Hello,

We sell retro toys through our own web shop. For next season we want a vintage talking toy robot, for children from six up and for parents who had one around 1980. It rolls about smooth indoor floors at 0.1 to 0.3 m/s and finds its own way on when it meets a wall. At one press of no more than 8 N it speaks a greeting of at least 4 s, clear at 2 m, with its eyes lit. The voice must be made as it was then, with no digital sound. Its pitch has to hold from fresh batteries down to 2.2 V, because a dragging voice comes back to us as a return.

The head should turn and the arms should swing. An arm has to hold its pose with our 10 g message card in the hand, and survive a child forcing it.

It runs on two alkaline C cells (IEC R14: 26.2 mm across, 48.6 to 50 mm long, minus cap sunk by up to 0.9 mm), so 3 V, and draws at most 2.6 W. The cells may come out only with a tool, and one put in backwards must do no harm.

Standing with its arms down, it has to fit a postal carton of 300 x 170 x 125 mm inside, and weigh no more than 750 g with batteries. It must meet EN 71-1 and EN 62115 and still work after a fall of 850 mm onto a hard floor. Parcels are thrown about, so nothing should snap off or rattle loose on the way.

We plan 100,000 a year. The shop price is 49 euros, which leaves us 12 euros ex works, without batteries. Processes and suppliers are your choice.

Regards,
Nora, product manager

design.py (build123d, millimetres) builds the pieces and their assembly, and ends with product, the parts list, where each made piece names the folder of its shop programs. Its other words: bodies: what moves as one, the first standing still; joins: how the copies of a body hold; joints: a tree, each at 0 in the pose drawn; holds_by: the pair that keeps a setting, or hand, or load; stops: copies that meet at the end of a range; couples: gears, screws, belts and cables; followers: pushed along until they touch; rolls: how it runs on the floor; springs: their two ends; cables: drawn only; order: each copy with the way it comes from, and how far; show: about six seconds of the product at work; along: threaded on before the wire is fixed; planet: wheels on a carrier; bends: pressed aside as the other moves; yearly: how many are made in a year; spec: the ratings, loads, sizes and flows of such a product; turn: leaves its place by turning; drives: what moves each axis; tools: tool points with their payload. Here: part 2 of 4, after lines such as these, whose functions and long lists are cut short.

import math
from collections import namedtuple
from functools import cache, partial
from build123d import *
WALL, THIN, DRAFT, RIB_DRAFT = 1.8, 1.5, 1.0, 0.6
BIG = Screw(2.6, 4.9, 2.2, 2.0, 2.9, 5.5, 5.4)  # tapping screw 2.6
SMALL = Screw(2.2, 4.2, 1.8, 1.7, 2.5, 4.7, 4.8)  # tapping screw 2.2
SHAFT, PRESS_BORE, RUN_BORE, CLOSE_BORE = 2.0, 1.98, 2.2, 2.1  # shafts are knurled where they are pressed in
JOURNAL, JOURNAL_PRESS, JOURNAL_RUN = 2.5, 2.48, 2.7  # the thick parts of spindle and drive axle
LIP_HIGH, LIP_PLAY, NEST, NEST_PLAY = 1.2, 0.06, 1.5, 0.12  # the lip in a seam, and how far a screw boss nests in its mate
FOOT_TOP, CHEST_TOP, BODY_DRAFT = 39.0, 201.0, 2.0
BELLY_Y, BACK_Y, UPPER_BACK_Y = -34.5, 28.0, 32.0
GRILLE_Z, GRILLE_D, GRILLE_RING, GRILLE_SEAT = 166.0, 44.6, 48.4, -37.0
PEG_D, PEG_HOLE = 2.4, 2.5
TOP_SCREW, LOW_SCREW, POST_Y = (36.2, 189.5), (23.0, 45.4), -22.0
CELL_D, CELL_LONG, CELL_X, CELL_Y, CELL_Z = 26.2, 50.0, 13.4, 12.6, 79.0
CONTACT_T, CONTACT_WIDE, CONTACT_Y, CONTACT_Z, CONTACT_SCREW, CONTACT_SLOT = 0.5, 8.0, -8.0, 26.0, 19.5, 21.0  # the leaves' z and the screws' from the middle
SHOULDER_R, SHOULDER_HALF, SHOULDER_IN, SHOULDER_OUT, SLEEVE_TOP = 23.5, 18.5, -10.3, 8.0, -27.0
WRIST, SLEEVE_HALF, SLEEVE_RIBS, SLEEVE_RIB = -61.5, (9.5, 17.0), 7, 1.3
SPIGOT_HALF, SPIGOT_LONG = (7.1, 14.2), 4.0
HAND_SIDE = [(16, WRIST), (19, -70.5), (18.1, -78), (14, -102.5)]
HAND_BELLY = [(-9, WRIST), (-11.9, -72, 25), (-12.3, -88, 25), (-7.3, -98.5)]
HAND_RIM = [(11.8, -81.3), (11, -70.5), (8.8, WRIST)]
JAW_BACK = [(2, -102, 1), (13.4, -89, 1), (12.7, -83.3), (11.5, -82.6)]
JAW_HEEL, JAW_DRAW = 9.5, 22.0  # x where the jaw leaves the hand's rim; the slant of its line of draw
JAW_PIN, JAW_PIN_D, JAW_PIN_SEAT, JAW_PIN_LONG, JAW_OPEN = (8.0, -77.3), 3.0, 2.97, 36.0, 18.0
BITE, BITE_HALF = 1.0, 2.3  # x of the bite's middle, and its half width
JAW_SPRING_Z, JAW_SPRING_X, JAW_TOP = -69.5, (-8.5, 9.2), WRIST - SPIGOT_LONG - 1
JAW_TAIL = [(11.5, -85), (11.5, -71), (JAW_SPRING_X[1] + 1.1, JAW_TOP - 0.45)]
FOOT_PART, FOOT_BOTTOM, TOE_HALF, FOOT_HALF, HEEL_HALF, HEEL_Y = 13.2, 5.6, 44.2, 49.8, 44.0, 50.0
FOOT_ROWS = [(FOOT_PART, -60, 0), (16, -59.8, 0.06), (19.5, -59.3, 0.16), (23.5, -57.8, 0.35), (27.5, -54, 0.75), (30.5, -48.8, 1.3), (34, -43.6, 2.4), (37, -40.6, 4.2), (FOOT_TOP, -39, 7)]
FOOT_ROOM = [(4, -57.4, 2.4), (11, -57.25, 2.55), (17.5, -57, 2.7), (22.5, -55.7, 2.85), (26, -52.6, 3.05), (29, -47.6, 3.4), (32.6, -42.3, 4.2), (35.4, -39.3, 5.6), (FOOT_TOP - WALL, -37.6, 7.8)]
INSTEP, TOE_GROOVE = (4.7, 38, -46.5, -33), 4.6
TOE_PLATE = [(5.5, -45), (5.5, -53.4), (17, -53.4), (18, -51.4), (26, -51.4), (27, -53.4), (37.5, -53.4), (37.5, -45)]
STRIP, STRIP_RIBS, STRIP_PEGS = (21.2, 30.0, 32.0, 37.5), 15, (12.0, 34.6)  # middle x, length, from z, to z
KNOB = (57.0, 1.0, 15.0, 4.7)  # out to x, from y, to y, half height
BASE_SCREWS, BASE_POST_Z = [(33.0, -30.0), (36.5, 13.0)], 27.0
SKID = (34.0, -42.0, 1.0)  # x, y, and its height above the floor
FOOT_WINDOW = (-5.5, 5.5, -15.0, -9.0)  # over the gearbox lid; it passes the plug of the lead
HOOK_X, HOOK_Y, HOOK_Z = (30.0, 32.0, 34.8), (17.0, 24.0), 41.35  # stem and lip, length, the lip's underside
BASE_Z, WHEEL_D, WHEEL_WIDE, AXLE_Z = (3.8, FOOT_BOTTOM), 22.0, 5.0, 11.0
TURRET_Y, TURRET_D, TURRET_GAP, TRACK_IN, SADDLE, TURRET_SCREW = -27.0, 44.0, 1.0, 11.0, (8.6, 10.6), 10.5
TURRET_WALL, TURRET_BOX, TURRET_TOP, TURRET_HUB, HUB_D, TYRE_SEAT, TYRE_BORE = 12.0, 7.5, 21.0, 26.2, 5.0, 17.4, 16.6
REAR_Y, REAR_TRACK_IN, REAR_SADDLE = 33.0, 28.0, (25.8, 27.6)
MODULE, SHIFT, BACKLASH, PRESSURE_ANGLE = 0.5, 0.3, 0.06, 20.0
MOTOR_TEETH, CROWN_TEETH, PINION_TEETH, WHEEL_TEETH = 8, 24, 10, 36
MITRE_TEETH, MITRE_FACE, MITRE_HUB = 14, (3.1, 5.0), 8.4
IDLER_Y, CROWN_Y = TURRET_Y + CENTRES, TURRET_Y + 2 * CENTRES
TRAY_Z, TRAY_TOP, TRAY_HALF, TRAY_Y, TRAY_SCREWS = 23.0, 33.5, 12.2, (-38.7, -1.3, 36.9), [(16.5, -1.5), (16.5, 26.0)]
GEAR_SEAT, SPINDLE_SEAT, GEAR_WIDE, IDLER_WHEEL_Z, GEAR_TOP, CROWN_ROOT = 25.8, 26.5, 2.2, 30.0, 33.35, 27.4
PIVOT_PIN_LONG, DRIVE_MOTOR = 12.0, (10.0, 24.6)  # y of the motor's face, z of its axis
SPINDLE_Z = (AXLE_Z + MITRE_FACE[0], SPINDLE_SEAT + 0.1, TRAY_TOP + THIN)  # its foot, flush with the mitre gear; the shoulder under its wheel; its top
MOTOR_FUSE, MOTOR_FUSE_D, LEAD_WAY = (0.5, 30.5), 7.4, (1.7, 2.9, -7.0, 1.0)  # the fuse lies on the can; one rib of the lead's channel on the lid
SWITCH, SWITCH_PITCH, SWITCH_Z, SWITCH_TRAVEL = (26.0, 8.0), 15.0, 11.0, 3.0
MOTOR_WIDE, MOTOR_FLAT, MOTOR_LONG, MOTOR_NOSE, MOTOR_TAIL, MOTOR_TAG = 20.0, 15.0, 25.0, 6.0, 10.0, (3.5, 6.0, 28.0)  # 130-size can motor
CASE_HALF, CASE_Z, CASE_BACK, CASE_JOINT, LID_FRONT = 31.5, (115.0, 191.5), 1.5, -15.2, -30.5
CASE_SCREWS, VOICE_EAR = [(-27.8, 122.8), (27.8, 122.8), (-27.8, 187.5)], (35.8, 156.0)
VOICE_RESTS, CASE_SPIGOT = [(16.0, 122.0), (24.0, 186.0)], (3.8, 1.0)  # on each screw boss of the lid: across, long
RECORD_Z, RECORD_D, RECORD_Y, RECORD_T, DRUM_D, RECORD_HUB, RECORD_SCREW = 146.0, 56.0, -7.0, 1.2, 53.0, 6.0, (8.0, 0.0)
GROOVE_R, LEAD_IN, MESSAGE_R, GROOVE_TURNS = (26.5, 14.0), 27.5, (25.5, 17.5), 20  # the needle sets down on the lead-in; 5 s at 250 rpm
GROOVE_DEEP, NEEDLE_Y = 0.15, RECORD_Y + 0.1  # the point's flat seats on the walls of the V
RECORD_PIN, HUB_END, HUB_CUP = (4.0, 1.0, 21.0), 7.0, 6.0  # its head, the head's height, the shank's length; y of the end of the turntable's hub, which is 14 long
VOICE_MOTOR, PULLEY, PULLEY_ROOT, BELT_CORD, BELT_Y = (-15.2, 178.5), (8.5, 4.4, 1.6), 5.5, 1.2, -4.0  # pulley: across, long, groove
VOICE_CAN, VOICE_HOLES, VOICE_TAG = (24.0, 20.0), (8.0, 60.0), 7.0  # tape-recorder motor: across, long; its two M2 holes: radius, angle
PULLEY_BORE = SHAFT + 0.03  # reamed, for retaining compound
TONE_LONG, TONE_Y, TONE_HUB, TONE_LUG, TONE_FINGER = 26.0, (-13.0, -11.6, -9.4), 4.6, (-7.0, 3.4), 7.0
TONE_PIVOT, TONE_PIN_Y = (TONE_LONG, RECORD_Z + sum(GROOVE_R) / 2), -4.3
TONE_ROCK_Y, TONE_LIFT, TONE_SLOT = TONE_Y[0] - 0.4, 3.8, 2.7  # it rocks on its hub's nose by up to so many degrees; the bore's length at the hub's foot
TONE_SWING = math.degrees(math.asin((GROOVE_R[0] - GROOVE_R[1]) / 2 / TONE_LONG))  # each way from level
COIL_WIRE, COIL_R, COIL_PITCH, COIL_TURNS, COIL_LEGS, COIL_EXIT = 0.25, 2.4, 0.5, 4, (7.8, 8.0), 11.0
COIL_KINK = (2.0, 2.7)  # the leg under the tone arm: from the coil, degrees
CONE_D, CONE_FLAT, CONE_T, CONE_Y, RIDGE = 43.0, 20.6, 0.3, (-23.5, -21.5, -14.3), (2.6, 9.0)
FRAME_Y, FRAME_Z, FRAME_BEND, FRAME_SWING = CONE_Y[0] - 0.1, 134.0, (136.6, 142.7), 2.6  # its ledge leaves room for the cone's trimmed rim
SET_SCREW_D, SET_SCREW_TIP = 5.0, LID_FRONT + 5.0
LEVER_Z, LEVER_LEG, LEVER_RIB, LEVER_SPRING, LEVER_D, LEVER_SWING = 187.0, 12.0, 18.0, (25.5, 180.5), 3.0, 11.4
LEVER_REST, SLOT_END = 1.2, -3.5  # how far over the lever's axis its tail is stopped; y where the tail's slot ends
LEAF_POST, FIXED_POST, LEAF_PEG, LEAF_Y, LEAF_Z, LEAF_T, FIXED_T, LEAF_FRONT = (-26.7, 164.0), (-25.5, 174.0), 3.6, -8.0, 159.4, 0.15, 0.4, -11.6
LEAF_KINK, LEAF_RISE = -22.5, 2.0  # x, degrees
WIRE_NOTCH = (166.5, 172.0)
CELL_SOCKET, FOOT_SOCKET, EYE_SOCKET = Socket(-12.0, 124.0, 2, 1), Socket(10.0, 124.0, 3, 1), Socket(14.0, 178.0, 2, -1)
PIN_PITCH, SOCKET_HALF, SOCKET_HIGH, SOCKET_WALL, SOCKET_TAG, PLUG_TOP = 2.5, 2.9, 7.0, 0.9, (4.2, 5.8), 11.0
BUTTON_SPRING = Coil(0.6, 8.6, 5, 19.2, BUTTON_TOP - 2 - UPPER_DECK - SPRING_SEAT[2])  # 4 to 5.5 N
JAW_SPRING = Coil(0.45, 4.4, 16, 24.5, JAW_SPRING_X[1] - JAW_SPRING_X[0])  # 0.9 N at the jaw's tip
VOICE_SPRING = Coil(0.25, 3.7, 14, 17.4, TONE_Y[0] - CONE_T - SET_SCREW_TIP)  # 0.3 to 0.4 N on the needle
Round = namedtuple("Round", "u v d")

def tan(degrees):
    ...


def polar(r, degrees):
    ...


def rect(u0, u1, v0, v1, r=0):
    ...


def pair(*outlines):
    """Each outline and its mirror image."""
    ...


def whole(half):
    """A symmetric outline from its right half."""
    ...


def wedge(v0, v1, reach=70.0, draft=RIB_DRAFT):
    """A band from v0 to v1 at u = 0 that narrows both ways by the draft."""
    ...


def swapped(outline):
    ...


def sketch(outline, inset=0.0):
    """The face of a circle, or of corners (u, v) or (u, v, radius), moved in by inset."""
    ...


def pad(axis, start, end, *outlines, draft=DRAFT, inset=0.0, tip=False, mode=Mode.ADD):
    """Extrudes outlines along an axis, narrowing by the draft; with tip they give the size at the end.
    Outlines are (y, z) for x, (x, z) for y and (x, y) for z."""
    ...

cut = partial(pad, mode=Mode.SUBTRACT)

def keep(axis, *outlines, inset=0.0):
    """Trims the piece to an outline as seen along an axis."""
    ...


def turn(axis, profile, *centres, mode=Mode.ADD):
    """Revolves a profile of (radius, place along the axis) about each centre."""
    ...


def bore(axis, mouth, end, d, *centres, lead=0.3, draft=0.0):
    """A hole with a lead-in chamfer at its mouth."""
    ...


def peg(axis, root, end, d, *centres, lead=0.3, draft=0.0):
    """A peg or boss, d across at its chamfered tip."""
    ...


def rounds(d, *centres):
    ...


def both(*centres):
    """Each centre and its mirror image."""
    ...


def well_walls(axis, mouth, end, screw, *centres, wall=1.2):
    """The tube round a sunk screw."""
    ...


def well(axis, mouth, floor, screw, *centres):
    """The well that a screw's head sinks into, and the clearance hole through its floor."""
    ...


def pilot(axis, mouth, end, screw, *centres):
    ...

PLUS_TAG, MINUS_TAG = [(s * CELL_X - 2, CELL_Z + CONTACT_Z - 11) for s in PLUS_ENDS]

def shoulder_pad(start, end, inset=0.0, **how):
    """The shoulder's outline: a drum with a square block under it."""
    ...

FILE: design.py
def make_shoulder_cap():
    with BuildPart() as p:
        shoulder_pad(0, 0.8)
        shoulder_pad(0.8, 1.8, inset=0.1, draft=35)
        peg("x", 1, 3.6, 30, lead=0.8, draft=5)
        cut("x", -0.1, 1.8, Round(0, 0, 26.4), draft=5)
        with BuildPart():  # locating lip
            peg("x", 0.5, -2, 2 * (SHOULDER_R - WALL) - 0.15, lead=0.4)
            cut("x", -3, 1, Round(0, 0, 2 * (SHOULDER_R - WALL) - 2.6), draft=0)
    return p.part


def sleeve_section(a, b, r):
    """Parted at x = 0, so it is drafted both ways from there."""
    fall = a * tan(DRAFT)
    return [(0, -b), (a, fall - b, r), (a, b - fall, r), (0, b), (-a, b - fall, r), (-a, fall - b, r)]


def make_sleeve():
    (a, b), pitch, long = SLEEVE_HALF, 4.5, SLEEVE_TOP - WRIST
    steps = [(0, SLEEVE_RIB)] + [(-k * pitch - z, fall) for k in range(SLEEVE_RIBS - 1) for z, fall in ((1.6, 0), (2.9, 0), (pitch, SLEEVE_RIB))]
    steps += [(-(SLEEVE_RIBS - 1) * pitch - 1.6, 0), (0.8 - long, 0), (-long, 0.6)]
    with BuildPart() as p:
        loft([Pos(0, 0, z) * sketch(sleeve_section(a - fall, b - fall, 3.5 - fall)) for z, fall in steps], ruled=True)
        keep("y", wedge(-long, 0))
        # spigots into shoulder and hand
        pad("z", -long - SPIGOT_LONG, WALL + 1, sleeve_section(*SPIGOT_HALF, 0.8), draft=0)
        with BuildPart():
            pad("z", 0, 5, sleeve_section(SPIGOT_HALF[0], SPIGOT_HALF[1] + 1.6, 0.8), draft=0)
            keep("y", wedge(WALL + 0.3, WALL + 0.3 + THIN, reach=a))
        cut("z", WALL + 0.3 + THIN, -long - SPIGOT_LONG, rect(1.1 - SPIGOT_HALF[0], SPIGOT_HALF[0] - 1.1, 1.3 - SPIGOT_HALF[1], SPIGOT_HALF[1] - 1.3, 2), draft=RIB_DRAFT)
    return p.part


def bite_line(x):
    """z of the line on which hand and jaw meet."""
    (x0, z0), (x1, z1) = HAND_BELLY[-1], HAND_RIM[0]
    return z0 + (z1 - z0) * (x - x0) / (x1 - x0)


def bite():
    x0, x1 = BITE - BITE_HALF, BITE + BITE_HALF
    return [(x0, bite_line(x0)), (x1 - 0.2, bite_line(x0) + 0.2), (x1, bite_line(x1)), (x0 + 0.2, bite_line(x1) - 0.2)]


def hand_room(w):
    """The room inside the hand; at the wrist it fits the sleeve's spigot."""
    a, b = SPIGOT_HALF
    seat = WRIST - SPIGOT_LONG
    with BuildPart() as room:
        pad("x", 14, -14, whole([(b + 0.3, WRIST + 2), (b + 0.3, seat), (HAND_SIDE[1][0] - w, HAND_SIDE[1][1] - 0.3)] + [(y - w, z) for y, z in HAND_SIDE[2:]]), draft=RIB_DRAFT)
        keep("y", [(-a - 0.05, WRIST + 2), (-a - 0.05, seat), *[(x + w, z, r - w) for x, z, r in HAND_BELLY[1:3]], (HAND_BELLY[-1][0] + w + 0.6, HAND_BELLY[-1][1] - 1), (15, HAND_BELLY[-1][1] - 1), (15, WRIST + 2)])
    return room.part


def jaw_stop_x():
    """Where the tip of the jaw's tail stands with the jaw open."""
    dx, dz = JAW_SPRING_X[1] - JAW_PIN[0], JAW_TOP - JAW_PIN[1]
    return JAW_PIN[0] + dx * math.cos(math.radians(JAW_OPEN)) - dz * math.sin(math.radians(JAW_OPEN))


def make_hand():
    with BuildPart() as p:
        pad("x", 12, -14, whole(HAND_SIDE), draft=RIB_DRAFT)
        keep("y", HAND_BELLY + HAND_RIM)
        add(hand_room(1.6), mode=Mode.SUBTRACT)
        peg("x", -10.6, JAW_SPRING_X[0], 5.4, (0, JAW_SPRING_Z), draft=DRAFT)  # spring seat and guide
        peg("x", -9, 3.5, 2.6, (0, JAW_SPRING_Z), draft=RIB_DRAFT)
        pad("x", -10, jaw_stop_x(), *pair(rect(7, 8.6, -70, -66)), draft=RIB_DRAFT, tip=True)  # the jaw's stops
        cut("y", -25, 25, bite(), Round(*JAW_PIN, JAW_PIN_SEAT), draft=0)
    return p.part


def make_jaw():
    x, half = JAW_SPRING_X[1], SPIGOT_HALF[1] + 1.1
    with BuildPart() as p:
        pad("x", 15, -14, whole(HAND_SIDE[2:]), draft=RIB_DRAFT)
        keep("y", [HAND_BELLY[-1], *JAW_BACK, (JAW_HEEL, bite_line(JAW_HEEL))])
        with BuildPart():  # the tail, pressed to open the jaw
            pad("y", -half, half, [*JAW_TAIL, (x, JAW_TOP), (x + 0.7, -72), (x + 0.9, -85)], draft=0)
            with BuildPart():  # its two cheeks
                pad("x", 11, 0, *pair(rect(half - 1.7, half + 1, -90, -70)))
                keep("y", [(11, -86), (11, -72.5), (JAW_PIN[0] - 3, JAW_PIN[1] + 2.2, 2), (JAW_PIN[0] - 3, JAW_PIN[1] - 2.4, 2), (JAW_PIN[0] + 1.5, -83)])
            pad("x", 12, 0, whole([(half - 1.5, JAW_TOP + 1), (half, -72), (half, -87)]), mode=Mode.INTERSECT)
        with BuildPart(mode=Mode.SUBTRACT):  # cored from the gripping face
            pad("x", 15, -14, whole([(y - 2.2, z) for y, z in HAND_SIDE[2:]]), draft=RIB_DRAFT)
            keep("y", [(-7, -96.6), (1.6, -99.8, 1), (10.4, -89.8, 1), (9.8, -86.4), (6, -84.6)])
        cut("y", -25, 25, bite(), Round(*JAW_PIN, JAW_PIN_D + 0.25), draft=0)
    return p.part


# ---------------------------------------------------------------- foot
def foot_plan(toe, inset):
    return whole([(TOE_HALF - inset + (toe + 60) / 12, toe, 7), (FOOT_HALF - inset, 5, 150), (HEEL_HALF - inset, HEEL_Y - inset, 13 - inset)])


def foot_loft(rows, **how):
    loft([Pos(0, 0, z) * sketch(foot_plan(toe, inset)) for z, toe, inset in rows], **how)


def toe_groove(rows, w=0.0, **how):
    half = TOE_GROOVE + w
    loft([Pos(0, 0, z) * sketch(whole([(half + 1.5, toe - 1.5), (half - 1.4, toe + 1.3, 3)])) for z, toe, _ in rows], **how)


def foot_room():  # the room inside the foot cover
    x0, x1, y0, y1 = INSTEP
    with BuildPart() as room:
        foot_loft(FOOT_ROOM, ruled=True)
        toe_groove([(3, FOOT_ROOM[0][1] - 0.1, 0), *FOOT_ROOM[1:6], (FOOT_ROOM[6][0], FOOT_ROOM[6][1] - 1.45, 0)], w=1.2, ruled=True, mode=Mode.SUBTRACT)
        pad("z", 20, FOOT_TOP - WALL - 0.1, *pair(rect(x0, x1, y0, y1 + 3, 3)), inset=WALL, tip=True)
    return room.part


def foot_form():
    x, y0, y1, high = KNOB
    skirt = [(FOOT_BOTTOM, FOOT_ROWS[0][1] + 0.9, 0.9), FOOT_ROWS[0]]
    with BuildPart() as form:
        with BuildPart():
            foot_loft(FOOT_ROWS)
            toe_groove(FOOT_ROWS[:5], mode=Mode.SUBTRACT)
        with BuildPart():
            foot_loft(skirt, ruled=True)
            toe_groove(skirt, ruled=True, mode=Mode.SUBTRACT)
        pad("z", 24, FOOT_TOP, *pair(rect(*INSTEP, 1.2)), tip=True)
        with BuildPart():  # toe plates
            pad("z", 25, 33, *pair(TOE_PLATE), draft=3, tip=True)
            keep("x", [(-55, 24), (-55, 27.9), (-46, 32.2), (-44, 32.2), (-44, 24)])
        with BuildPart():  # the bead between the feet
            nose, root = Vector(0, -53, 24.2), Vector(0, -37.5, 34.3)
            r, long = TOE_GROOVE - 0.3, (root - nose).length
            with BuildSketch(Plane(nose, x_dir=root - nose, z_dir=(1, 0, 0))):
                SlotCenterPoint((long / 2, 0), (long, 0), 2 * r)
                split(bisect_by=Plane.XZ)
            revolve(axis=Axis(nose, root - nose))
        for s in (1, -1):  # side knobs
            for way in (1, -1):
                rows = [(0, 0), (0.45, 0.3), (0.8, 1.4), (1, 3.4)]
                loft([Pos(0, 0, FOOT_PART + way * high * f) * sketch(rect(s * (FOOT_HALF - 6), s * x, y0, y1, 5.5), inset) for f, inset in rows])
    return form.part


STRIP_Y = INSTEP[2] - 0.14
STRIP_HOLES = both(*[(STRIP[0] + s * STRIP_PEGS[0], STRIP_PEGS[1]) for s in (1, -1)])
HOOK_WINDOW = rect(*HOOK_X[1:], *HOOK_Y)


def make_foot_cover():
    top, (x, z) = FOOT_TOP - WALL / 2, LOW_SCREW
    with BuildPart() as p:
        add(foot_form())
        add(foot_room(), mode=Mode.SUBTRACT)
        cut("z", 6, FOOT_PART + 2.6, *pair(rect(FOOT_HALF + 0.8, KNOB[0] - 2.6, KNOB[1] + 3, KNOB[2] - 3, 1.5)), draft=2)
        # screw bosses, the rear axle's upper bearings and the lugs that the body screws pass through
        peg("z", top, BASE_POST_Z, BIG.boss, *both(*BASE_SCREWS), draft=RIB_DRAFT)
        pilot("z", BASE_POST_Z, FOOT_TOP - WALL, BIG, *both(*BASE_SCREWS))
        pad("z", top, AXLE_Z, *pair(rect(REAR_SADDLE[0] + 0.2, REAR_SADDLE[1] - 0.2, REAR_Y - 5, REAR_Y + 5)), draft=RIB_DRAFT, tip=True)
        cut("x", -35, 35, Round(REAR_Y, AXLE_Z, RUN_BORE), draft=0)
        with BuildPart():
            pad("z", top, z + 4, rect(-x - 6, x + 6, POST_Y - 2.02, POST_Y + 0.02), draft=RIB_DRAFT)
            keep("y", *pair([(x - 4.2, top), (x + 4.2, top), (x + 4, z + 3.9, 3), (x - 4, z + 3.9, 3)]))
        cut("y", POST_Y + 1, POST_Y - 3, *rounds(BIG.clear, *both(LOW_SCREW)), draft=0)
        cut("z", FOOT_TOP + 1, FOOT_TOP - 3, rect(*FOOT_WINDOW, 1.5), draft=0)
        cut("y", STRIP_Y - 0.1, STRIP_Y + 3, *rounds(PEG_HOLE, *STRIP_HOLES), draft=0)
        pad("z", top, HOOK_Z + 2, *pair(rect(HOOK_X[0], HOOK_X[2], *HOOK_Y)), draft=RIB_DRAFT)  # the hooks that hold the rear shell down
        cut("z", FOOT_TOP - 3, HOOK_Z, *pair(HOOK_WINDOW), draft=0)
    return p.part


def make_foot_strip():
    _, long, z0, z1 = STRIP
    pitch = long / STRIP_RIBS
    with BuildPart() as p:
        pad("y", 0, -1.1, rect(-long / 2, long / 2, z0, z1), draft=2)
        peg("y", -0.5, 2.6, PEG_D, *both(STRIP_PEGS))
        pad("z", z0 + 0.1, z1 - 0.1, *[[(x + 0.1, -1), (x + pitch / 2, -1.8, 0.5), (x + pitch - 0.1, -1)] for x in (k * pitch - long / 2 for k in range(STRIP_RIBS))], draft=0)
    return p.part


# ---------------------------------------------------------------- drive
def toothed(teeth, flank, root):
    """The face of a gear from three points (radius, half the tooth's angle) of its flank."""
    edges, pitch = [], 360 / teeth
    foot = [(root, flank[0][1])] if root < flank[0][0] - 0.01 else []
    for k in range(teeth):
        up, down = ([polar(r, k * pitch + s * a) for r, a in foot + flank] for s in (-1, 1))
        r, a = (foot + flank)[0]
        edges += [Edge.make_three_point_arc(*up[-3:]), Edge.make_line(up[-1], down[-1]), Edge.make_three_point_arc(*down[:-4:-1]), Edge.make_line(down[0], polar(r, (k + 1) * pitch - a))]
        edges += [Edge.make_line(*up[:2]), Edge.make_line(*down[:2])] if foot else []
    return Face(Wire(edges))


def half_tooth(teeth, shift, r):
    """Half the angle of an involute tooth at radius r."""
    alpha = math.radians(PRESSURE_ANGLE)
    here = math.acos(min(MODULE * teeth / 2 * math.cos(alpha) / r, 1))
    thick = MODULE * (math.pi / 2 + 2 * shift * math.tan(alpha)) - BACKLASH
    return math.degrees(thick / (MODULE * teeth) + math.tan(alpha) - alpha - math.tan(here) + here)


def spur(teeth, z0, z1):
    """Adds a spur gear; pinions are shifted out and wheels in."""
    shift, pitch_r = (SHIFT if teeth < 17 else -SHIFT), MODULE * teeth / 2
    root, tip = pitch_r + MODULE * (shift - 1.25), pitch_r + MODULE * (shift + 0.95)
    low = max(root, pitch_r * math.cos(math.radians(PRESSURE_ANGLE)))
    flank = [(r, half_tooth(teeth, shift, r)) for r in (low, (low + tip) / 2, tip)]
    extrude(Pos(0, 0, z0) * toothed(teeth, flank, root), amount=z1 - z0, dir=(0, 0, 1))


def make_motor_pinion():
    with BuildPart() as p:
        spur(MOTOR_TEETH, 0, 4.5)
        bore("z", 0, 5, SHAFT - 0.04, lead=0.15)
    return p.part


def crown_tooth(radius):
    """The section of a crown tooth: the rack that the pinion would roll on at that radius."""
    rolling = radius * MOTOR_TEETH / CROWN_TEETH
    slope = math.tan(math.acos(MODULE * MOTOR_TEETH / 2 * math.cos(math.radians(PRESSURE_ANGLE)) / rolling))
    pitch = 2 * math.pi * rolling / MOTOR_TEETH
    half = (pitch - BACKLASH) / 2 - math.radians(half_tooth(MOTOR_TEETH, SHIFT, rolling)) * rolling
    sides = [(min(half + (away - rolling) * slope, 0.47 * pitch), DRIVE_MOTOR[1] + away) for away in (1.8, CROWN_ROOT - DRIVE_MOTOR[1] + 0.02)]
    return Plane.YZ.offset(radius) * sketch(whole(sides))


def make_crown_gear():
    pitch_r = MODULE * CROWN_TEETH / 2
    with BuildPart() as p:
        turn("z", [(0, GEAR_SEAT + 0.1), (2.2, GEAR_SEAT + 0.1), (2.25, CROWN_ROOT), (pitch_r + 1.3, CROWN_ROOT), (pitch_r + 1.3, CROWN_ROOT + 1.2), (0, CROWN_ROOT + 1.2)])
        tooth = loft([crown_tooth(pitch_r - 0.1), crown_tooth(pitch_r + 1.1)], ruled=True, mode=Mode.PRIVATE)
        with PolarLocations(0, CROWN_TEETH):
            add(tooth)
        spur(PINION_TEETH, CROWN_ROOT + 1.2, GEAR_TOP)
        bore("z", GEAR_SEAT + 0.1, GEAR_TOP + 1, RUN_BORE, lead=0.2)
    return p.part


def make_idler_gear():
    with BuildPart() as p:
        spur(PINION_TEETH, GEAR_SEAT + 0.1, IDLER_WHEEL_Z)
        spur(WHEEL_TEETH, IDLER_WHEEL_Z, IDLER_WHEEL_Z + GEAR_WIDE)
        peg("z", IDLER_WHEEL_Z + 1, GEAR_TOP, 4.4)
        bore("z", GEAR_TOP, GEAR_SEAT, RUN_BORE, lead=0.2)
    return p.part


def make_spindle_gear():
    with BuildPart() as p:
        spur(WHEEL_TEETH, 0.3, 0.3 + GEAR_WIDE)
        peg("z", 1, 0, 7, lead=0.1)
        peg("z", 1, 6.3, 3.7, lead=0.2, draft=0.5)
        bore("z", 0, 7, PRESS_BORE, lead=0.1)
    return p.part


def make_mitre_gear():
    """Its origin is the apex; the teeth are spherical involutes."""
    cone = math.radians(45)
    base = math.asin(math.sin(cone) * math.cos(math.radians(PRESSURE_ANGLE)))
    tip, root = (cone + math.atan(k * 2 * math.sin(cone) / MITRE_TEETH) for k in (0.95, -1.25))

    def unrolled(angle):
        return math.acos(min(math.cos(angle) / math.cos(base), 1)) / math.sin(base) - math.acos(min(math.tan(base) / math.tan(angle), 1))

    flank = [(math.tan(a), 90 / MITRE_TEETH - 0.6 + math.degrees(unrolled(cone) - unrolled(a))) for a in (base, (base + tip) / 2, tip)]
    with BuildPart() as p:
        loft([Pos(0, 0, h) * toothed(MITRE_TEETH, [(r * h, a) for r, a in flank], math.tan(root) * h) for h in MITRE_FACE], ruled=True)
        keep("z", Round(0, 0, 11.2))
        peg("z", MITRE_FACE[1] - 0.2, MITRE_HUB, 5.4, draft=DRAFT)
        bore("z", MITRE_HUB, 2, JOURNAL_PRESS, lead=0.2)
    return p.part


def shaft(long, d=SHAFT):
    with BuildPart() as p:
        Cylinder(d / 2, long, align=(Align.CENTER, Align.CENTER, Align.MIN))
        chamfer(p.edges().filter_by(GeomType.CIRCLE), d / 10)
    return p.part


DRIVE_AXLE_LONG, REAR_AXLE_LONG = 2 * (TRACK_IN + WHEEL_WIDE), 2 * (REAR_TRACK_IN + WHEEL_WIDE)


def shouldered(*steps):
    """The profile of a shaft from steps (diameter, from, to), each chamfered where it stands out."""
    profile, sizes = [(0, steps[0][1])], [0, *(step[0] for step in steps), 0]
    for (d, start, end), before, after in zip(steps, sizes, sizes[2:]):
        r, first, last = d / 2, *(0.1 if other else 0.2 for other in (before, after))
        profile += [(r - first, start), (r, start + first)] if d > before else [(r, start)]
        profile += [(r, end - last), (r - last, end)] if d > after else [(r, end)]
    return profile + [(0, steps[-1][2])]


# Wheels stop on shoulders, and no gear passes a knurl but its own.
SPINDLE = shouldered((JOURNAL, *SPINDLE_Z[:2]), (SHAFT, *SPINDLE_Z[1:]))
DRIVE_AXLE = shouldered((SHAFT, -DRIVE_AXLE_LONG / 2, -TRACK_IN), (JOURNAL, -TRACK_IN, TRACK_IN), (SHAFT, TRACK_IN, DRIVE_AXLE_LONG / 2))


def make_pivot_pin():
    return shaft(PIVOT_PIN_LONG)


def make_jaw_pin():
    return shaft(JAW_PIN_LONG, JAW_PIN_D)


def make_spindle():
    with BuildPart() as p:
        turn("z", SPINDLE)
    return p.part


def make_drive_axle():
    with BuildPart() as p:
        turn("z", DRIVE_AXLE)
    return p.part


def make_rear_axle():
    return shaft(REAR_AXLE_LONG)


def wheel_profile(rim):
    """A hub, a web on the outer side, and the rim."""
    r = rim[0][0]
    return [(0, 0), (2.4, 0), (2.5, WHEEL_WIDE - THIN, 0.5), (r - THIN, WHEEL_WIDE - THIN, 0.5), (r - 1.4, 0), *rim, (0, WHEEL_WIDE)]


def make_drive_wheel():
    r = TYRE_SEAT / 2
    with BuildPart() as p:
        turn("z", wheel_profile([(r - 0.4, 0), (r, 0.4), (r + 0.04, WHEEL_WIDE - 1), (r + 1.2, WHEEL_WIDE - 1), (r + 1.2, WHEEL_WIDE)]))
        bore("z", 0, 6, PRESS_BORE, lead=0.1)
    return p.part


def make_tyre():
    with BuildPart() as p:
        turn("z", [(TYRE_BORE / 2, 0), (WHEEL_D / 2, 0, 1), (WHEEL_D / 2, WHEEL_WIDE - 1, 1), (TYRE_BORE / 2, WHEEL_WIDE - 1)])  # stretched onto the wheel
    return p.part


def make_rear_wheel():
    r = WHEEL_D / 2
    with BuildPart() as p:
        turn("z", wheel_profile([(r - 0.4, 0), (r, 0.4), (r - 0.06, WHEEL_WIDE, 0.8)]))
        bore("z", 0, 6, PRESS_BORE, lead=0.2)
    return p.part


TURRET_SCREWS = [(0, TURRET_SCREW), (0, -TURRET_SCREW)]


def turret_box(inside=False):
    x, y = (SADDLE[0], TURRET_BOX - THIN) if inside else (SADDLE[1], TURRET_BOX)
    return rect(-x, x, -y, y, 1 if inside else 2)


def make_turret_disc():
    low, high = BASE_Z
    with BuildPart() as p:
        peg("z", high, low, TURRET_D, lead=0.6, draft=DRAFT)
        pad("z", high, AXLE_Z, turret_box(), tip=True, draft=RIB_DRAFT)
        well_walls("z", high, AXLE_Z, SMALL, *TURRET_SCREWS)
        cut("z", AXLE_Z, high - 0.5, turret_box(True), draft=RIB_DRAFT, tip=True)
        cut("z", high + 0.1, low - 1, *pair(rect(SADDLE[1] + 0.1, TRACK_IN + WHEEL_WIDE + 0.6, -10.4, 10.4, 0.5)), draft=0)
        cut("x", -12, 12, Round(0, AXLE_Z, JOURNAL_RUN), draft=0)
        well("z", low, AXLE_Z - THIN, SMALL, *TURRET_SCREWS)
        peg("z", AXLE_Z - 1, AXLE_Z + 1.2, 1.2, (SADDLE[0] + 1, 4.5), (-SADDLE[0] - 1, -4.5), lead=0.2)
    return p.part


def make_turret_cap():
    with BuildPart() as p:
        pad("z", AXLE_Z, TURRET_TOP, turret_box(), draft=RIB_DRAFT)
        pad("z", AXLE_Z, AXLE_Z + 6, rect(-0.8, 0.8, -TURRET_SCREW, TURRET_SCREW))
        peg("z", AXLE_Z, AXLE_Z + 6.8, SMALL.boss, *TURRET_SCREWS, draft=RIB_DRAFT)
        peg("z", TURRET_TOP - 0.5, TRAY_Z - 1, 9, lead=0.2)
        peg("z", TURRET_TOP, TURRET_HUB, HUB_D)
        cut("z", AXLE_Z, TURRET_TOP - THIN, turret_box(True), draft=RIB_DRAFT, tip=True)
        cut("x", -12, 12, Round(0, AXLE_Z, JOURNAL_RUN), draft=0)
        bore("z", TURRET_TOP - THIN, TURRET_HUB + 1, JOURNAL_RUN)
        pilot("z", AXLE_Z, AXLE_Z + 5.5, SMALL, *TURRET_SCREWS)
        cut("z", AXLE_Z - 1, AXLE_Z + 1.5, *rounds(1.3, (SADDLE[0] + 1, 4.5), (-SADDLE[0] - 1, -4.5)), draft=0)
    return p.part


def tray_outline():
    return whole([(TRAY_HALF, TRAY_Y[0], 11.5), (TRAY_HALF, TRAY_Y[2], 2)])


def tray_ears():
    return [rect(-x - 3, x + 3, y - 3, y + 3, 2.9) for x, y in TRAY_SCREWS]


def motor_notch(d):
    """A seat for one of the motor's bosses, open upward."""
    z, r = DRIVE_MOTOR[1], d / 2 + 0.05
    return whole([(r, z - r, r - 0.05), (r + 0.2, TRAY_TOP + 1)])


def make_gearbox():
    face, axis = DRIVE_MOTOR
    trough, floor = rect(-TRAY_HALF, TRAY_HALF, TRAY_Y[1], TRAY_Y[2], 2), axis - MOTOR_FLAT / 2
    with BuildPart() as p:
        pad("z", TRAY_TOP, TRAY_Z, tray_outline())
        pad("z", TRAY_TOP, floor - THIN, trough)
        pad("z", TRAY_TOP, TRAY_TOP - THIN, *tray_ears())
        cut("z", TRAY_TOP, TRAY_Z + THIN, tray_outline(), inset=THIN)
        cut("z", TRAY_TOP, floor, trough, inset=THIN)
        pad("z", floor - 0.5, axis + 4, rect(-TRAY_HALF + 1, TRAY_HALF - 1, face - 1.5, face - 0.1), draft=RIB_DRAFT)
        cut("y", face - 2, face + 0.5, motor_notch(MOTOR_NOSE), draft=0)
        cut("y", face + MOTOR_LONG - 0.5, TRAY_Y[2] + 1, motor_notch(MOTOR_TAIL), draft=0)
        peg("z", TRAY_Z + 1, SPINDLE_SEAT, 8.2, (0, TURRET_Y), lead=0.2)
        peg("z", TRAY_Z + 1, GEAR_SEAT, 4.6, (0, IDLER_Y), (0, CROWN_Y), lead=0.2)
        bore("z", TRAY_Z, SPINDLE_SEAT + 1, HUB_D + 0.25, (0, TURRET_Y))
        bore("z", GEAR_SEAT, TRAY_Z - 1, PRESS_BORE, (0, IDLER_Y), (0, CROWN_Y), lead=0.2)
        cut("z", TRAY_TOP + 1, TRAY_TOP - 2, *rounds(SMALL.clear, *both(*TRAY_SCREWS)), draft=0)
    return p.part


def make_gearbox_lid():
    face, axis = DRIVE_MOTOR
    with BuildPart() as p:
        pad("z", TRAY_TOP, TRAY_TOP + THIN, tray_outline(), *tray_ears())
        pad("z", TRAY_TOP, axis + MOTOR_FLAT / 2, *[rect(-10.6, 10.6, face + y - 0.6, face + y + 0.6) for y in (3, MOTOR_LONG - 10.5)])
        pad("z", TRAY_TOP + 1, TRAY_TOP + THIN + 1.7, *pair(rect(*LEAD_WAY)))  # the foot's top roofs this channel, and keeps the lead off the turret
        (x, y), half = MOTOR_FUSE, MOTOR_FUSE_D / 2 + 0.5
        cut("z", TRAY_TOP - 1, TRAY_TOP + 2, rect(x - half, x + half, y - half, TRAY_Y[2] + 3, 2), draft=0)
        bore("z", TRAY_TOP, TRAY_TOP + 2, RUN_BORE, (0, TURRET_Y), lead=0.2)
        bore("z", TRAY_TOP, TRAY_TOP + 2, SHAFT + 0.1, (0, IDLER_Y), (0, CROWN_Y), lead=0.2)
        cut("z", TRAY_TOP - 1, TRAY_TOP + 2, *rounds(SMALL.clear, *both(*TRAY_SCREWS)), draft=0)
    return p.part


SWITCH_SCREWS = [(SWITCH[0], SWITCH[1] + s * SWITCH_PITCH / 2) for s in (1, -1)]


def make_base_plate():
    low, high = BASE_Z
    opening, seat, posts, plan = TURRET_D + 2 * TURRET_GAP, TRAY_TOP - THIN, both(*TRAY_SCREWS), foot_plan(-55.7, 2.7)
    with BuildPart() as p:
        pad("z", high, low + 1, plan, draft=0)
        pad("z", low + 1, low, plan, draft=45)
        turn("z", [(0, low + 0.5), (2.2, low + 0.5), (1.3, SKID[2], 1.1), (0, SKID[2])], *both(SKID[:2]))  # the skids that stop it tipping over a toe
        with BuildPart():  # the rim that locates the cover
            pad("z", high, high + 3, plan)
            cut("z", high + 3, high, plan, inset=1.2)
        pad("z", high, TURRET_WALL, Round(0, TURRET_Y, opening + 2.8))
        well_walls("z", high, BASE_POST_Z, BIG, *both(*BASE_SCREWS))
        well_walls("z", high, seat - 10, SMALL, *posts)
        peg("z", seat - 10.5, seat, SMALL.boss, *posts, draft=RIB_DRAFT)
        peg("z", high, SWITCH_Z, SMALL.boss, *SWITCH_SCREWS, draft=RIB_DRAFT)
        pad("z", high, AXLE_Z, *pair(rect(*REAR_SADDLE, REAR_Y - 5, REAR_Y + 5)), draft=RIB_DRAFT)
        cut("z", low, TURRET_WALL + 1, Round(0, TURRET_Y, opening + 0.2), draft=RIB_DRAFT)
        well("z", low, BASE_POST_Z - WALL, BIG, *both(*BASE_SCREWS))
        cut("z", low, seat - 11.5, *rounds(SMALL.well, *posts), draft=RIB_DRAFT, tip=True)
        pilot("z", seat, seat - 9, SMALL, *posts)
        pilot("z", SWITCH_Z, low + 1, SMALL, *SWITCH_SCREWS)
        cut("x", -30, 30, Round(REAR_Y, AXLE_Z, RUN_BORE), draft=0)
        x, y = SWITCH
        cut("z", high + 0.1, low - 1, *pair(rect(REAR_SADDLE[1] + 0.1, REAR_TRACK_IN + WHEEL_WIDE + 0.6, REAR_Y - 10.4, REAR_Y + 10.4, 0.5)), rect(x - 2, x + 2, y - 3.5, y + 3.5, 0.5), draft=0)
    return p.part


# ---------------------------------------------------------------- voice unit
def case_outline():
    return whole([(15, CASE_Z[0], 10), (CASE_HALF, CASE_Z[0] + 3.5, 4), (CASE_HALF, CASE_Z[1], 4)])


def socket_outline(ways, grow=0.0, x=0.0, z=0.0):
    half = (ways + 1) * PIN_PITCH / 2 + grow
    return rect(x - half, x + half, z - SOCKET_HALF - grow, z + SOCKET_HALF + grow)


def on_tone_arm(u, v):
    """Where a point of the tone arm lies at the start of the groove."""
    (c, s), (x, z) = polar(1, -TONE_SWING), TONE_PIVOT
    return x + u * c - v * s, z + u * s + v * c


LEVER_SLOT, SOCKETS = rect(-3.6, 3.6, LEVER_Z - 6.5, CASE_Z[1] + 1), (CELL_SOCKET, FOOT_SOCKET, EYE_SOCKET)
VOICE_FACE_HOLES = [polar(s * VOICE_HOLES[0], VOICE_HOLES[1]) for s in (1, -1)]

MOTOR_SCREWS, CASE_SEAT = [(VOICE_MOTOR[0] + u, VOICE_MOTOR[1] + v) for u, v in VOICE_FACE_HOLES], CASE_JOINT + CASE_SPIGOT[1] + THIN
RECORD_PIN_Y = RECORD_Y - 0.3


def lever_bearings(root):
    pad("y", root, CASE_JOINT, *pair(rect(LEVER_RIB - 0.6, LEVER_RIB + 0.6, LEVER_Z - 3.2, CASE_Z[1] - 1)), draft=RIB_DRAFT, tip=True)
    cut("x", -LEVER_RIB - 2, LEVER_RIB + 2, Round(CASE_JOINT, LEVER_Z, LEVER_D + 0.25), draft=0)


def frame_bearings():
    cut("x", -CASE_HALF - 1, CASE_HALF + 1, Round(CASE_JOINT, FRAME_Z, LEVER_D + 0.25), draft=0)


def leaf_peg(post):
    return post[0], post[1] + LEAF_PEG


def make_voice_case():
    floor, centre = CASE_BACK - THIN, (0, RECORD_Z)
    with BuildPart() as p:
        pad("y", CASE_BACK, CASE_JOINT, case_outline(), draft=RIB_DRAFT)
        cut("y", CASE_JOINT, floor, case_outline(), inset=1.6, draft=RIB_DRAFT, tip=True)
        pad("y", floor, CASE_JOINT, *rounds(SMALL.well + 2.2, *CASE_SCREWS), draft=RIB_DRAFT, tip=True)
        lever_bearings(floor)
        frame_bearings()
        thrust = HUB_END + 0.05  # the turntable's hub reaches back into a cup, behind which its pin is pressed in
        peg("y", CASE_BACK, thrust + THIN, HUB_CUP + 2.4, centre, draft=DRAFT)
        peg("y", thrust + 1, RECORD_PIN_Y + RECORD_PIN[2] - 0.5, 5, centre, draft=DRAFT)
        bore("y", floor, thrust, HUB_CUP, centre, draft=DRAFT)
        turn("y", [(0, 1), (2.8, 1), (2.7, RECORD_Y + 0.25), (2.05, RECORD_Y + 0.25), (2, TONE_Y[2] + 0.15), (0, TONE_Y[2] + 0.15)], TONE_PIVOT)
        peg("y", floor, TONE_Y[1] - 0.8, 2.6, on_tone_arm(TONE_LUG[0], TONE_LUG[1] + 2.9), draft=0.5)  # the tone arm's start post
        for x, z in (LEAF_POST, FIXED_POST):
            peg("y", floor, LEAF_Y, SMALL.boss - 0.4, (x, z), draft=RIB_DRAFT, lead=0.1)
            pad("y", floor, LEAF_Y, rect(x - 0.8, x + 0.8, z, z + LEAF_PEG + 0.9), draft=RIB_DRAFT, tip=True)
            peg("y", LEAF_Y + 0.5, LEAF_Y - 1.2, 1.4, leaf_peg((x, z)), lead=0.2)
        with BuildPart():  # the sockets' pockets
            pad("y", CASE_BACK, CASE_BACK + 3, *[socket_outline(s.ways, 1.3, s.x, s.z) for s in SOCKETS])
            cut("y", CASE_BACK + 3, CASE_BACK, *[socket_outline(s.ways, 0.05, s.x, s.z) for s in SOCKETS], tip=True)
        well("y", CASE_BACK, CASE_SEAT, SMALL, *CASE_SCREWS)
        bore("y", CASE_JOINT, CASE_SEAT - THIN + 0.05, CASE_SPIGOT[0] + NEST_PLAY, *CASE_SCREWS)
        pilot("y", LEAF_Y, floor - 0.5, SMALL, LEAF_POST, FIXED_POST)
        cut("y", CASE_BACK + 0.1, floor - 1, *rounds(2.4, *MOTOR_SCREWS), draft=0)
        bore("y", thrust, RECORD_PIN_Y + RECORD_PIN[2], PRESS_BORE, centre, lead=0.2)
        bore("y", TONE_Y[2] + 0.15, floor - 0.5, PRESS_BORE, TONE_PIVOT, lead=0.2)
        cut("y", CASE_BACK + 0.1, floor - 1, Round(*VOICE_MOTOR, MOTOR_NOSE + 0.2), draft=0)
        cut("y", CASE_BACK + 0.1, SLOT_END, LEVER_SLOT)  # for the lever's tail and the push rod
        with BuildPart():  # the lever's rest: until the head is in, it keeps the tail under the push rod's way and the fork off the tone arm
            low, top = LEVER_Z + LEVER_REST, CASE_Z[1] - 1
            pad("y", SLOT_END, SLOT_END - 6, rect(-0.6, 0.6, low, top), draft=RIB_DRAFT)
            keep("x", [(SLOT_END, low), (SLOT_END - 1.5, low), (SLOT_END - 6, top), (SLOT_END, top)])
        cut("y", CASE_JOINT, LEAF_Y - 2, rect(-CASE_HALF - 1, -CASE_HALF + 2, *WIRE_NOTCH))
    return p.part


def make_voice_lid():
    floor, centre, (x, z) = LID_FRONT + THIN, (0, GRILLE_Z), VOICE_EAR
    with BuildPart() as p:
        pad("y", LID_FRONT, CASE_JOINT, case_outline(), draft=RIB_DRAFT)
        cut("y", CASE_JOINT, floor, case_outline(), inset=1.6, draft=RIB_DRAFT, tip=True)
        pad("y", LID_FRONT, floor, rect(-x - 3.5, x + 3.5, z - 5, z + 5, 3.5))
        lever_bearings(floor)
        frame_bearings()
        peg("y", floor, CASE_JOINT, SMALL.boss, *CASE_SCREWS, draft=RIB_DRAFT)
        peg("y", CASE_JOINT - 1, CASE_JOINT + CASE_SPIGOT[1], CASE_SPIGOT[0], *CASE_SCREWS, lead=0.2)
        peg("y", floor, TONE_ROCK_Y - 0.1, 4.6, TONE_PIVOT, draft=RIB_DRAFT)
        peg("y", floor, SET_SCREW_TIP + 2, 2 * SET_SCREW_D, centre, draft=DRAFT)
        peg("y", floor, CASE_JOINT - VOICE_SPRING.fitted, 4.4, LEVER_SPRING, lead=0.1)
        peg("y", floor, CASE_JOINT - VOICE_SPRING.fitted + 1.2, VOICE_SPRING.outer - 2 * VOICE_SPRING.wire + 0.1, LEVER_SPRING)  # grips the spring's end coil
        peg("y", floor, CASE_JOINT - 5, 2.6, LEVER_SPRING, draft=RIB_DRAFT)
        pilot("y", CASE_JOINT + CASE_SPIGOT[1], floor + 1, SMALL, *CASE_SCREWS)
        bore("y", TONE_ROCK_Y - 0.1, floor + 1, SHAFT + 0.15, TONE_PIVOT, lead=0.4, draft=0.5)
        holes = [(u, GRILLE_Z + v) for u, v in (polar(12.5, 45 * k) for k in range(8))]
        cut("y", LID_FRONT - 1, floor + 0.1, *rounds(4, *holes), *rounds(SMALL.clear, *both(VOICE_EAR)), draft=0)
        cut("y", LID_FRONT - 1, SET_SCREW_TIP + 3, Round(*centre, SET_SCREW_D), draft=0)  # tapped M5
    return p.part


def make_turntable():
    r, face = DRUM_D / 2, RECORD_Y + RECORD_T
    with BuildPart() as p:
        turn("y", [(0, RECORD_Y - 0.2), (RECORD_HUB / 2 - 0.2, RECORD_Y - 0.2), (RECORD_HUB / 2, RECORD_Y), (RECORD_HUB / 2, face), (r - 0.03, face), (r + 0.03, -2.2), (RECORD_D / 2, -2.2), (RECORD_D / 2, -1.2),
                   (r - 1.4, -1.2), (r - THIN, face + THIN, 0.6), (2.6, face + THIN, 0.6), (2.4, HUB_END - 0.3), (2.1, HUB_END), (0, HUB_END)])
        peg("y", face + 1, -0.8, SMALL.boss, *both(RECORD_SCREW), draft=RIB_DRAFT)
        pilot("y", face, -0.6, SMALL, *both(RECORD_SCREW))
        bore("y", HUB_END, RECORD_Y - 1, CLOSE_BORE, lead=0.2)
    return p.part


def make_record():
    """One spiral groove in half circles: a turn of lead-in, the message, and a steep turn that throws the switch."""
    (first, last), count = MESSAGE_R, 2 * GROOVE_TURNS
    radii = [LEAD_IN, (LEAD_IN + first) / 2, *[first + (last - first) * k / count for k in range(count + 1)], (last + GROOVE_R[1]) / 2, GROOVE_R[1]]
    with BuildPart() as p:
        peg("y", RECORD_T, 0, RECORD_D, lead=0.2)
        halves = []
        for k, (start, end) in enumerate(zip(radii, radii[1:])):
            r, side = (start + end) / 2, 1 - 2 * (k % 2)
            section = Plane.YZ * sketch([(-0.05, r - GROOVE_DEEP - 0.05), (GROOVE_DEEP, r), (-0.05, r + GROOVE_DEEP + 0.05)])
            halves.append(Pos(0, 0, side * (start - r)) * Rot(0, 180 * (k % 2), 0) * revolve(section, Axis.Y, 180, mode=Mode.PRIVATE))
        add(halves, mode=Mode.SUBTRACT)
        cut("y", -1, 2, Round(0, 0, RECORD_HUB + 0.2), *rounds(SMALL.clear, *both(RECORD_SCREW)), draft=0)
    return p.part


def make_record_pin():
    head, high, long = RECORD_PIN
    with BuildPart() as p:
        turn("z", [(0, -long), (SHAFT / 2 - 0.2, -long), (SHAFT / 2, 0.2 - long), (SHAFT / 2, 0), (head / 2, 0), (head / 2, high, 0.4), (0, high)])
    return p.part


def make_pulley():
    d, long, groove = PULLEY
    with BuildPart() as p:
        turn("z", [(0, -long / 2), (d / 2, -long / 2), (d / 2, -groove / 2), (PULLEY_ROOT / 2, -groove / 2), (PULLEY_ROOT / 2, groove / 2), (d / 2, groove / 2), (d / 2, long / 2), (0, long / 2)])
        Hole(PULLEY_BORE / 2)
    return p.part


def make_tone_arm():
    """Its origin is the pivot; it points to -x. Its bore is round at the hub's domed nose and a slot at its foot, so that it rocks toward the cone but can't roll."""
    tip, front, back = TONE_Y
    reach = CASE_HALF - 1.5 - 1 - TONE_LONG  # its finger meets the case's wall at the end of the groove
    finger = polar(TONE_FINGER, math.degrees(math.asin(reach / TONE_FINGER)) - TONE_SWING - 90)
    with BuildPart() as p:
        pad("y", back, front, [(0, -2.2), (0, 2.2), (-TONE_LONG, 1.4), (-TONE_LONG, -1.4)], Round(*TONE_LUG, 3.2), Round(*finger, 2), [(-1.4, 0), (1.4, 0), (finger[0] + 0.95, finger[1]), (finger[0] - 0.95, finger[1])], draft=0)
        turn("y", [(0, back), (TONE_HUB / 2 + 0.04, back), (TONE_HUB / 2, TONE_ROCK_Y + 0.25), (1.7, TONE_ROCK_Y), (0, TONE_ROCK_Y)])
        turn("y", [(0, back), (2.2, back), (2.15, front - 0.2), (0.8, tip, 1), (0, tip)], (-TONE_LONG, 0))
        peg("y", back - 0.5, back + 1.4, 1.75, TONE_LUG, lead=0.2)
        for y, long in ((back, TONE_SLOT), (TONE_ROCK_Y, CLOSE_BORE + 0.05)):
            with BuildSketch(Plane.XZ.offset(-y)):
                SlotOverall(long, CLOSE_BORE)
        loft(ruled=True, mode=Mode.SUBTRACT)
        add(Pos(-TONE_LONG, NEEDLE_Y, 0) * make_needle(), mode=Mode.SUBTRACT)  # moulded in
    return p.part


COIL_WIND = 360 * COIL_TURNS + 90 - TONE_SWING - COIL_EXIT
COIL_TIP = (COIL_R, -COIL_LEGS[0], (COIL_KINK[0] - COIL_LEGS[0]) * tan(COIL_KINK[1]))


def make_return_spring():
    """Along z from the leg on the tone arm. That leg is kinked further than it sits and bears under the arm:
    when the cone lets go it lifts the needle 1 or more clear of the record, and the coil swings the arm back."""
    high = COIL_PITCH * COIL_WIND / 360
    with BuildPart() as p:
        with BuildLine() as path:
            coil = Helix(COIL_PITCH, high, COIL_R)
            first = FilletPolyline(COIL_TIP, (COIL_R, -COIL_KINK[0], 0), coil @ 0, radius=COIL_R)
            Line(coil @ 1, coil @ 1 + Vector(polar(COIL_LEGS[1], COIL_WIND + 90)))
        with BuildSketch(Plane(first @ 0, z_dir=first % 0)):
            Circle(COIL_WIRE / 2)
        sweep(path=path.line, is_frenet=True)
    return p.part


def cone_form(w=0.0, rim=CONE_Y[0]):
    """The cone as a solid; with w, the room inside it."""
    r, (_, knee, apex) = CONE_D / 2 - w, CONE_Y
    lean = (CONE_Y[0] - rim) * tan(3)
    with BuildPart() as form:
        turn("y", [(0, rim), (r + lean, rim), (r - (knee - CONE_Y[0]) * tan(3), knee - w * 0.7, 1.2 - w), (3, apex - w * 1.07), (0, apex - w * 1.07)])
        pad("y", rim, apex, rect(-CONE_FLAT, CONE_FLAT, -30, 30), inset=w - lean, draft=3, mode=Mode.INTERSECT)
        pad("y", -20, TONE_Y[0] - w, rect(-RIDGE[0], RIDGE[0], -RIDGE[1], RIDGE[1], 2.4), inset=w, draft=8, tip=True)
    return form.part


def make_cone():
    with BuildPart() as p:
        add(cone_form())
        add(cone_form(CONE_T, CONE_Y[0] - 1), mode=Mode.SUBTRACT)
    return p.part


def make_cone_frame():
    """Carries the cone by its skirt, and hinges between case and lid, so that the ridge bears on the tone arm wherever that stands."""
    rim, (low, high), inside = FRAME_Y, FRAME_BEND, CONE_T + 0.05
    with BuildPart() as p:
        for end, inset, draft in ((rim - 1.2, -0.4, DRAFT), (rim + 1.2, inside, 3)):  # the ledge, and the spigot in the skirt
            with BuildPart():
                pad("y", rim, end, Round(0, GRILLE_Z, CONE_D), inset=inset, draft=draft)
                pad("y", rim, end, rect(-CONE_FLAT, CONE_FLAT, 100, 200), inset=inset, draft=draft, mode=Mode.INTERSECT)
        pad("x", -6, 6, [(CASE_JOINT + 0.75, FRAME_Z), (CASE_JOINT + 0.75, low + 0.4), (rim, high + 0.9), (rim, high + 4), (rim - 1.2, high + 4), (rim - 1.2, high - 0.1),
                         (CASE_JOINT - 0.75, low - 0.4), (CASE_JOINT - 0.75, FRAME_Z)], draft=0)
        cut("y", rim + 2, rim - 2, Round(0, GRILLE_Z, 2 * CONE_FLAT - 3), draft=0)
        r, end, collar = LEVER_D / 2, CASE_HALF - 0.2, CASE_HALF - 1.7
        turn("x", swapped(whole([(end, 0), (end, r - 0.3), (end - 0.3, r), (collar, r), (collar, r + 0.8), (collar - 1.2, r + 0.8), (collar - 1.2, r)])), (CASE_JOINT, FRAME_Z))
    return p.part


def make_reset_lever():
    """Its origin is the pivot. The rod presses its tail down, and its fork lifts the cone off the tone arm."""
    x, z = LEVER_SPRING[0], LEVER_SPRING[1] - LEVER_Z
    with BuildPart() as p:
        peg("x", -LEVER_RIB - 2, x + 2.2, LEVER_D)
        pad("x", 0.9 - LEVER_RIB, 2.1 - LEVER_RIB, Round(0, 0, LEVER_D + 1.6), draft=0)
        pad("x", LEVER_RIB - 2.1, LEVER_RIB - 0.9, Round(0, 0, LEVER_D + 1.6), draft=0)
        pad("y", 0, 1.6, *pair(rect(LEVER_LEG - 1.2, LEVER_LEG + 1.8, GRILLE_Z + 1 - LEVER_Z, 0, 1)), rect(x - 2.1, x + 1.8, z - 2.2, 0, 1.5), draft=0)
        pad("y", 0, 4.5 - CASE_JOINT, rect(-2.6, 2.6, -1.2, 1.05), draft=0.5)
        peg("y", 0.5, -2.5, 2.4, (x, z), lead=0.7, draft=3)
    return p.part


def leaf_bend(t, r, z, reach):
    """The side view of a foot on a post that is bent forward at z."""
    return [(LEAF_Y, z + 3), (LEAF_Y, z, r + t), (reach, z), (reach, z + t), (LEAF_Y - t, z + t, r), (LEAF_Y - t, z + 3)]


LEAF_FOOT = rect(LEAF_POST[0] - 2.7, LEAF_POST[0] + 2.7, LEAF_Z + 1, LEAF_POST[1] + LEAF_PEG + 1.8)
LEAF_TAG, LEAF_TIP, LEAF_R = rect(LEAF_POST[0], LEAF_POST[0] + 6.5, LEAF_POST[1] + 2.4, LEAF_POST[1] + LEAF_PEG + 1.8), 2.5, 0.3
LEAF_BLADE, FIXED_TAB, FIXED_R = LEAF_Y - 0.9, (-10.0, -6.0), 0.4
FIXED_Z = LEAF_Z + (FIXED_TAB[1] - LEAF_KINK) * tan(LEAF_RISE)
FIXED_ARM = [(FIXED_TAB[0], FIXED_Z + 2), (FIXED_TAB[1], FIXED_Z + 2), (FIXED_TAB[1], FIXED_Z + 5), (FIXED_POST[0] + 2.7, FIXED_POST[1] + LEAF_PEG + 1.8, 1), (FIXED_POST[0] - 2.7, FIXED_POST[1] + LEAF_PEG + 1.8, 1),
             (FIXED_POST[0] - 2.7, FIXED_POST[1] - 2.7, 1), (FIXED_POST[0] + 6, FIXED_POST[1] - 2.7, 1), (FIXED_TAB[0], FIXED_Z + 4)]


def leaf_holes(post):
    return [Round(*post, SMALL.clear - 0.1), Round(*leaf_peg(post), 1.5)]


def make_switch_leaf():
    """Kinked further than it sits, it presses on the fixed contact's edge with 0.1 N."""
    x0, x1 = LEAF_FOOT[0][0], LEAF_FOOT[1][0]
    with BuildPart() as p:
        pad("x", x0, x1, leaf_bend(LEAF_T, LEAF_R, LEAF_Z - LEAF_T, LEAF_FRONT), draft=0)
        pad("y", LEAF_Y, LEAF_Y - LEAF_T, LEAF_FOOT, LEAF_TAG, draft=0)
        top = [(x0, LEAF_Z), (LEAF_KINK, LEAF_Z), (LEAF_TIP, LEAF_Z + (LEAF_TIP - LEAF_KINK) * tan(LEAF_RISE))]
        pad("y", LEAF_BLADE, LEAF_FRONT, top + [(x, z - LEAF_T) for x, z in top[::-1]], draft=0)
        cut("y", LEAF_Y + 1, LEAF_Y - 1, *leaf_holes(LEAF_POST), draft=0)
    return p.part


def make_fixed_contact():
    with BuildPart() as p:
        pad("x", *FIXED_TAB, leaf_bend(FIXED_T, FIXED_R, FIXED_Z, LEAF_FRONT), draft=0)
        pad("y", LEAF_Y, LEAF_Y - FIXED_T, FIXED_ARM, draft=0)
        cut("y", LEAF_Y + 1, LEAF_Y - 1, *leaf_holes(FIXED_POST), draft=0)
    return p.part


def plain_ring(inside, outside, z0, z1):
    with BuildPart() as p:
        turn("z", rect(inside / 2, outside / 2, z0, z1))
    return p.part


def coil_spring(coil):
    return plain_ring(coil.outer - 2 * coil.wire, coil.outer, 0, coil.fitted)


def make_button_spring():
    return coil_spring(BUTTON_SPRING)


def make_jaw_spring():
    return coil_spring(JAW_SPRING)


def make_voice_spring():
    return coil_spring(VOICE_SPRING)


# ---------------------------------------------------------------- battery box
CONTACT_R, CONTACT_FOOT, BRIDGE_HIGH, BRIDGE_WEB = 2 * CONTACT_T, 13.0, 9.5, 7.0
CONTACT_HOLES = [Round(0, CONTACT_SCREW - CONTACT_Z, SMALL.clear), Round(PLUS_TAG[0] - CELL_X, PLUS_TAG[1] - CELL_Z - CONTACT_Z, 1)]
BRIDGE_HOLES = pair(CONTACT_HOLES[0]._replace(u=CELL_X))
NOSE = 2 * CONTACT_Z - CELL_LONG + 0.3  # to the corner of its rounded tip
# The face toward the cell (y, z), from the foot's bend on, and how many degrees further in it is formed.
# The minus leaf's nose reaches into a recessed cap. It presses with 7 N on a cell of 50 and the plus leaf with 2 N;
# both keep 2 N on a cell of 48.6 whose cap is sunk by 0.9.
Leaf = namedtuple("Leaf", "face free")
PLUS_LEAF = Leaf([(CELL_Y + 2, 0), (CELL_Y + 6, 4 * tan(25))], 3.0)
MINUS_LEAF = Leaf([(CELL_Y - NOSE / tan(30), 0), (CELL_Y, -NOSE), (CELL_Y + 7, 7 * tan(40) - NOSE)], 10.0)


def contact_face(leaf, foot):
    """The corners of a contact's inner face, each with the angle that it turns to the right."""
    spots = [Vector(p) for p in ((CONTACT_Y, -foot), (CONTACT_Y, 0), *leaf.face)]
    ways = [(b - a).normalized() for a, b in zip(spots, spots[1:])]
    return [(spot, come, go, math.degrees(math.atan2(go.cross(come).Z, come.dot(go)))) for spot, come, go in zip(spots, ways[:1] + ways, ways + ways[-1:])]


def contact_side(leaf, foot):
    """The side view of a contact: a foot on its boss, the leaf along z = 0, and a lead-in."""
    inner, outer = [], []
    for spot, come, go, angle in contact_face(leaf, foot):
        back = spot + Vector(-come.Y - go.Y, come.X + go.X).normalized() * (CONTACT_T / math.cos(math.radians(angle / 2)))
        radii = (CONTACT_R, CONTACT_R + CONTACT_T)[::1 if angle > 0 else -1] if abs(angle) > 1 else (0, 0)
        inner.append((spot.X, spot.Y, radii[0]))
        outer.append((back.X, back.Y, radii[1]))
    return inner + outer[::-1]


def end_contact(leaf):
    with BuildPart() as p:
        pad("x", -CONTACT_WIDE / 2, CONTACT_WIDE / 2, contact_side(leaf, CONTACT_FOOT), draft=0)
        cut("y", CONTACT_Y + 1, CONTACT_Y - 1, *CONTACT_HOLES, draft=0)
    return p.part


def make_cell_contact():
    return end_contact(PLUS_LEAF)


def make_minus_contact():
    return end_contact(MINUS_LEAF)


def make_bridge_contact():
    half = CELL_X + CONTACT_WIDE / 2
    with BuildPart() as p:
        for s, leaf in ((1, PLUS_LEAF), (-1, MINUS_LEAF)):
            pad("x", s * (half - CONTACT_WIDE), s * half, contact_side(leaf, BRIDGE_HIGH), draft=0)
        pad("y", CONTACT_Y, CONTACT_Y - CONTACT_T, rect(-half, half, -BRIDGE_HIGH, BRIDGE_WEB - BRIDGE_HIGH), draft=0)
        cut("y", CONTACT_Y + 1, CONTACT_Y - 1, *BRIDGE_HOLES, draft=0)
    return p.part


RETAINER = (6.0, 0.5)  # across, thick
RETAINER_Y = BACK_Y + RETAINER[1]
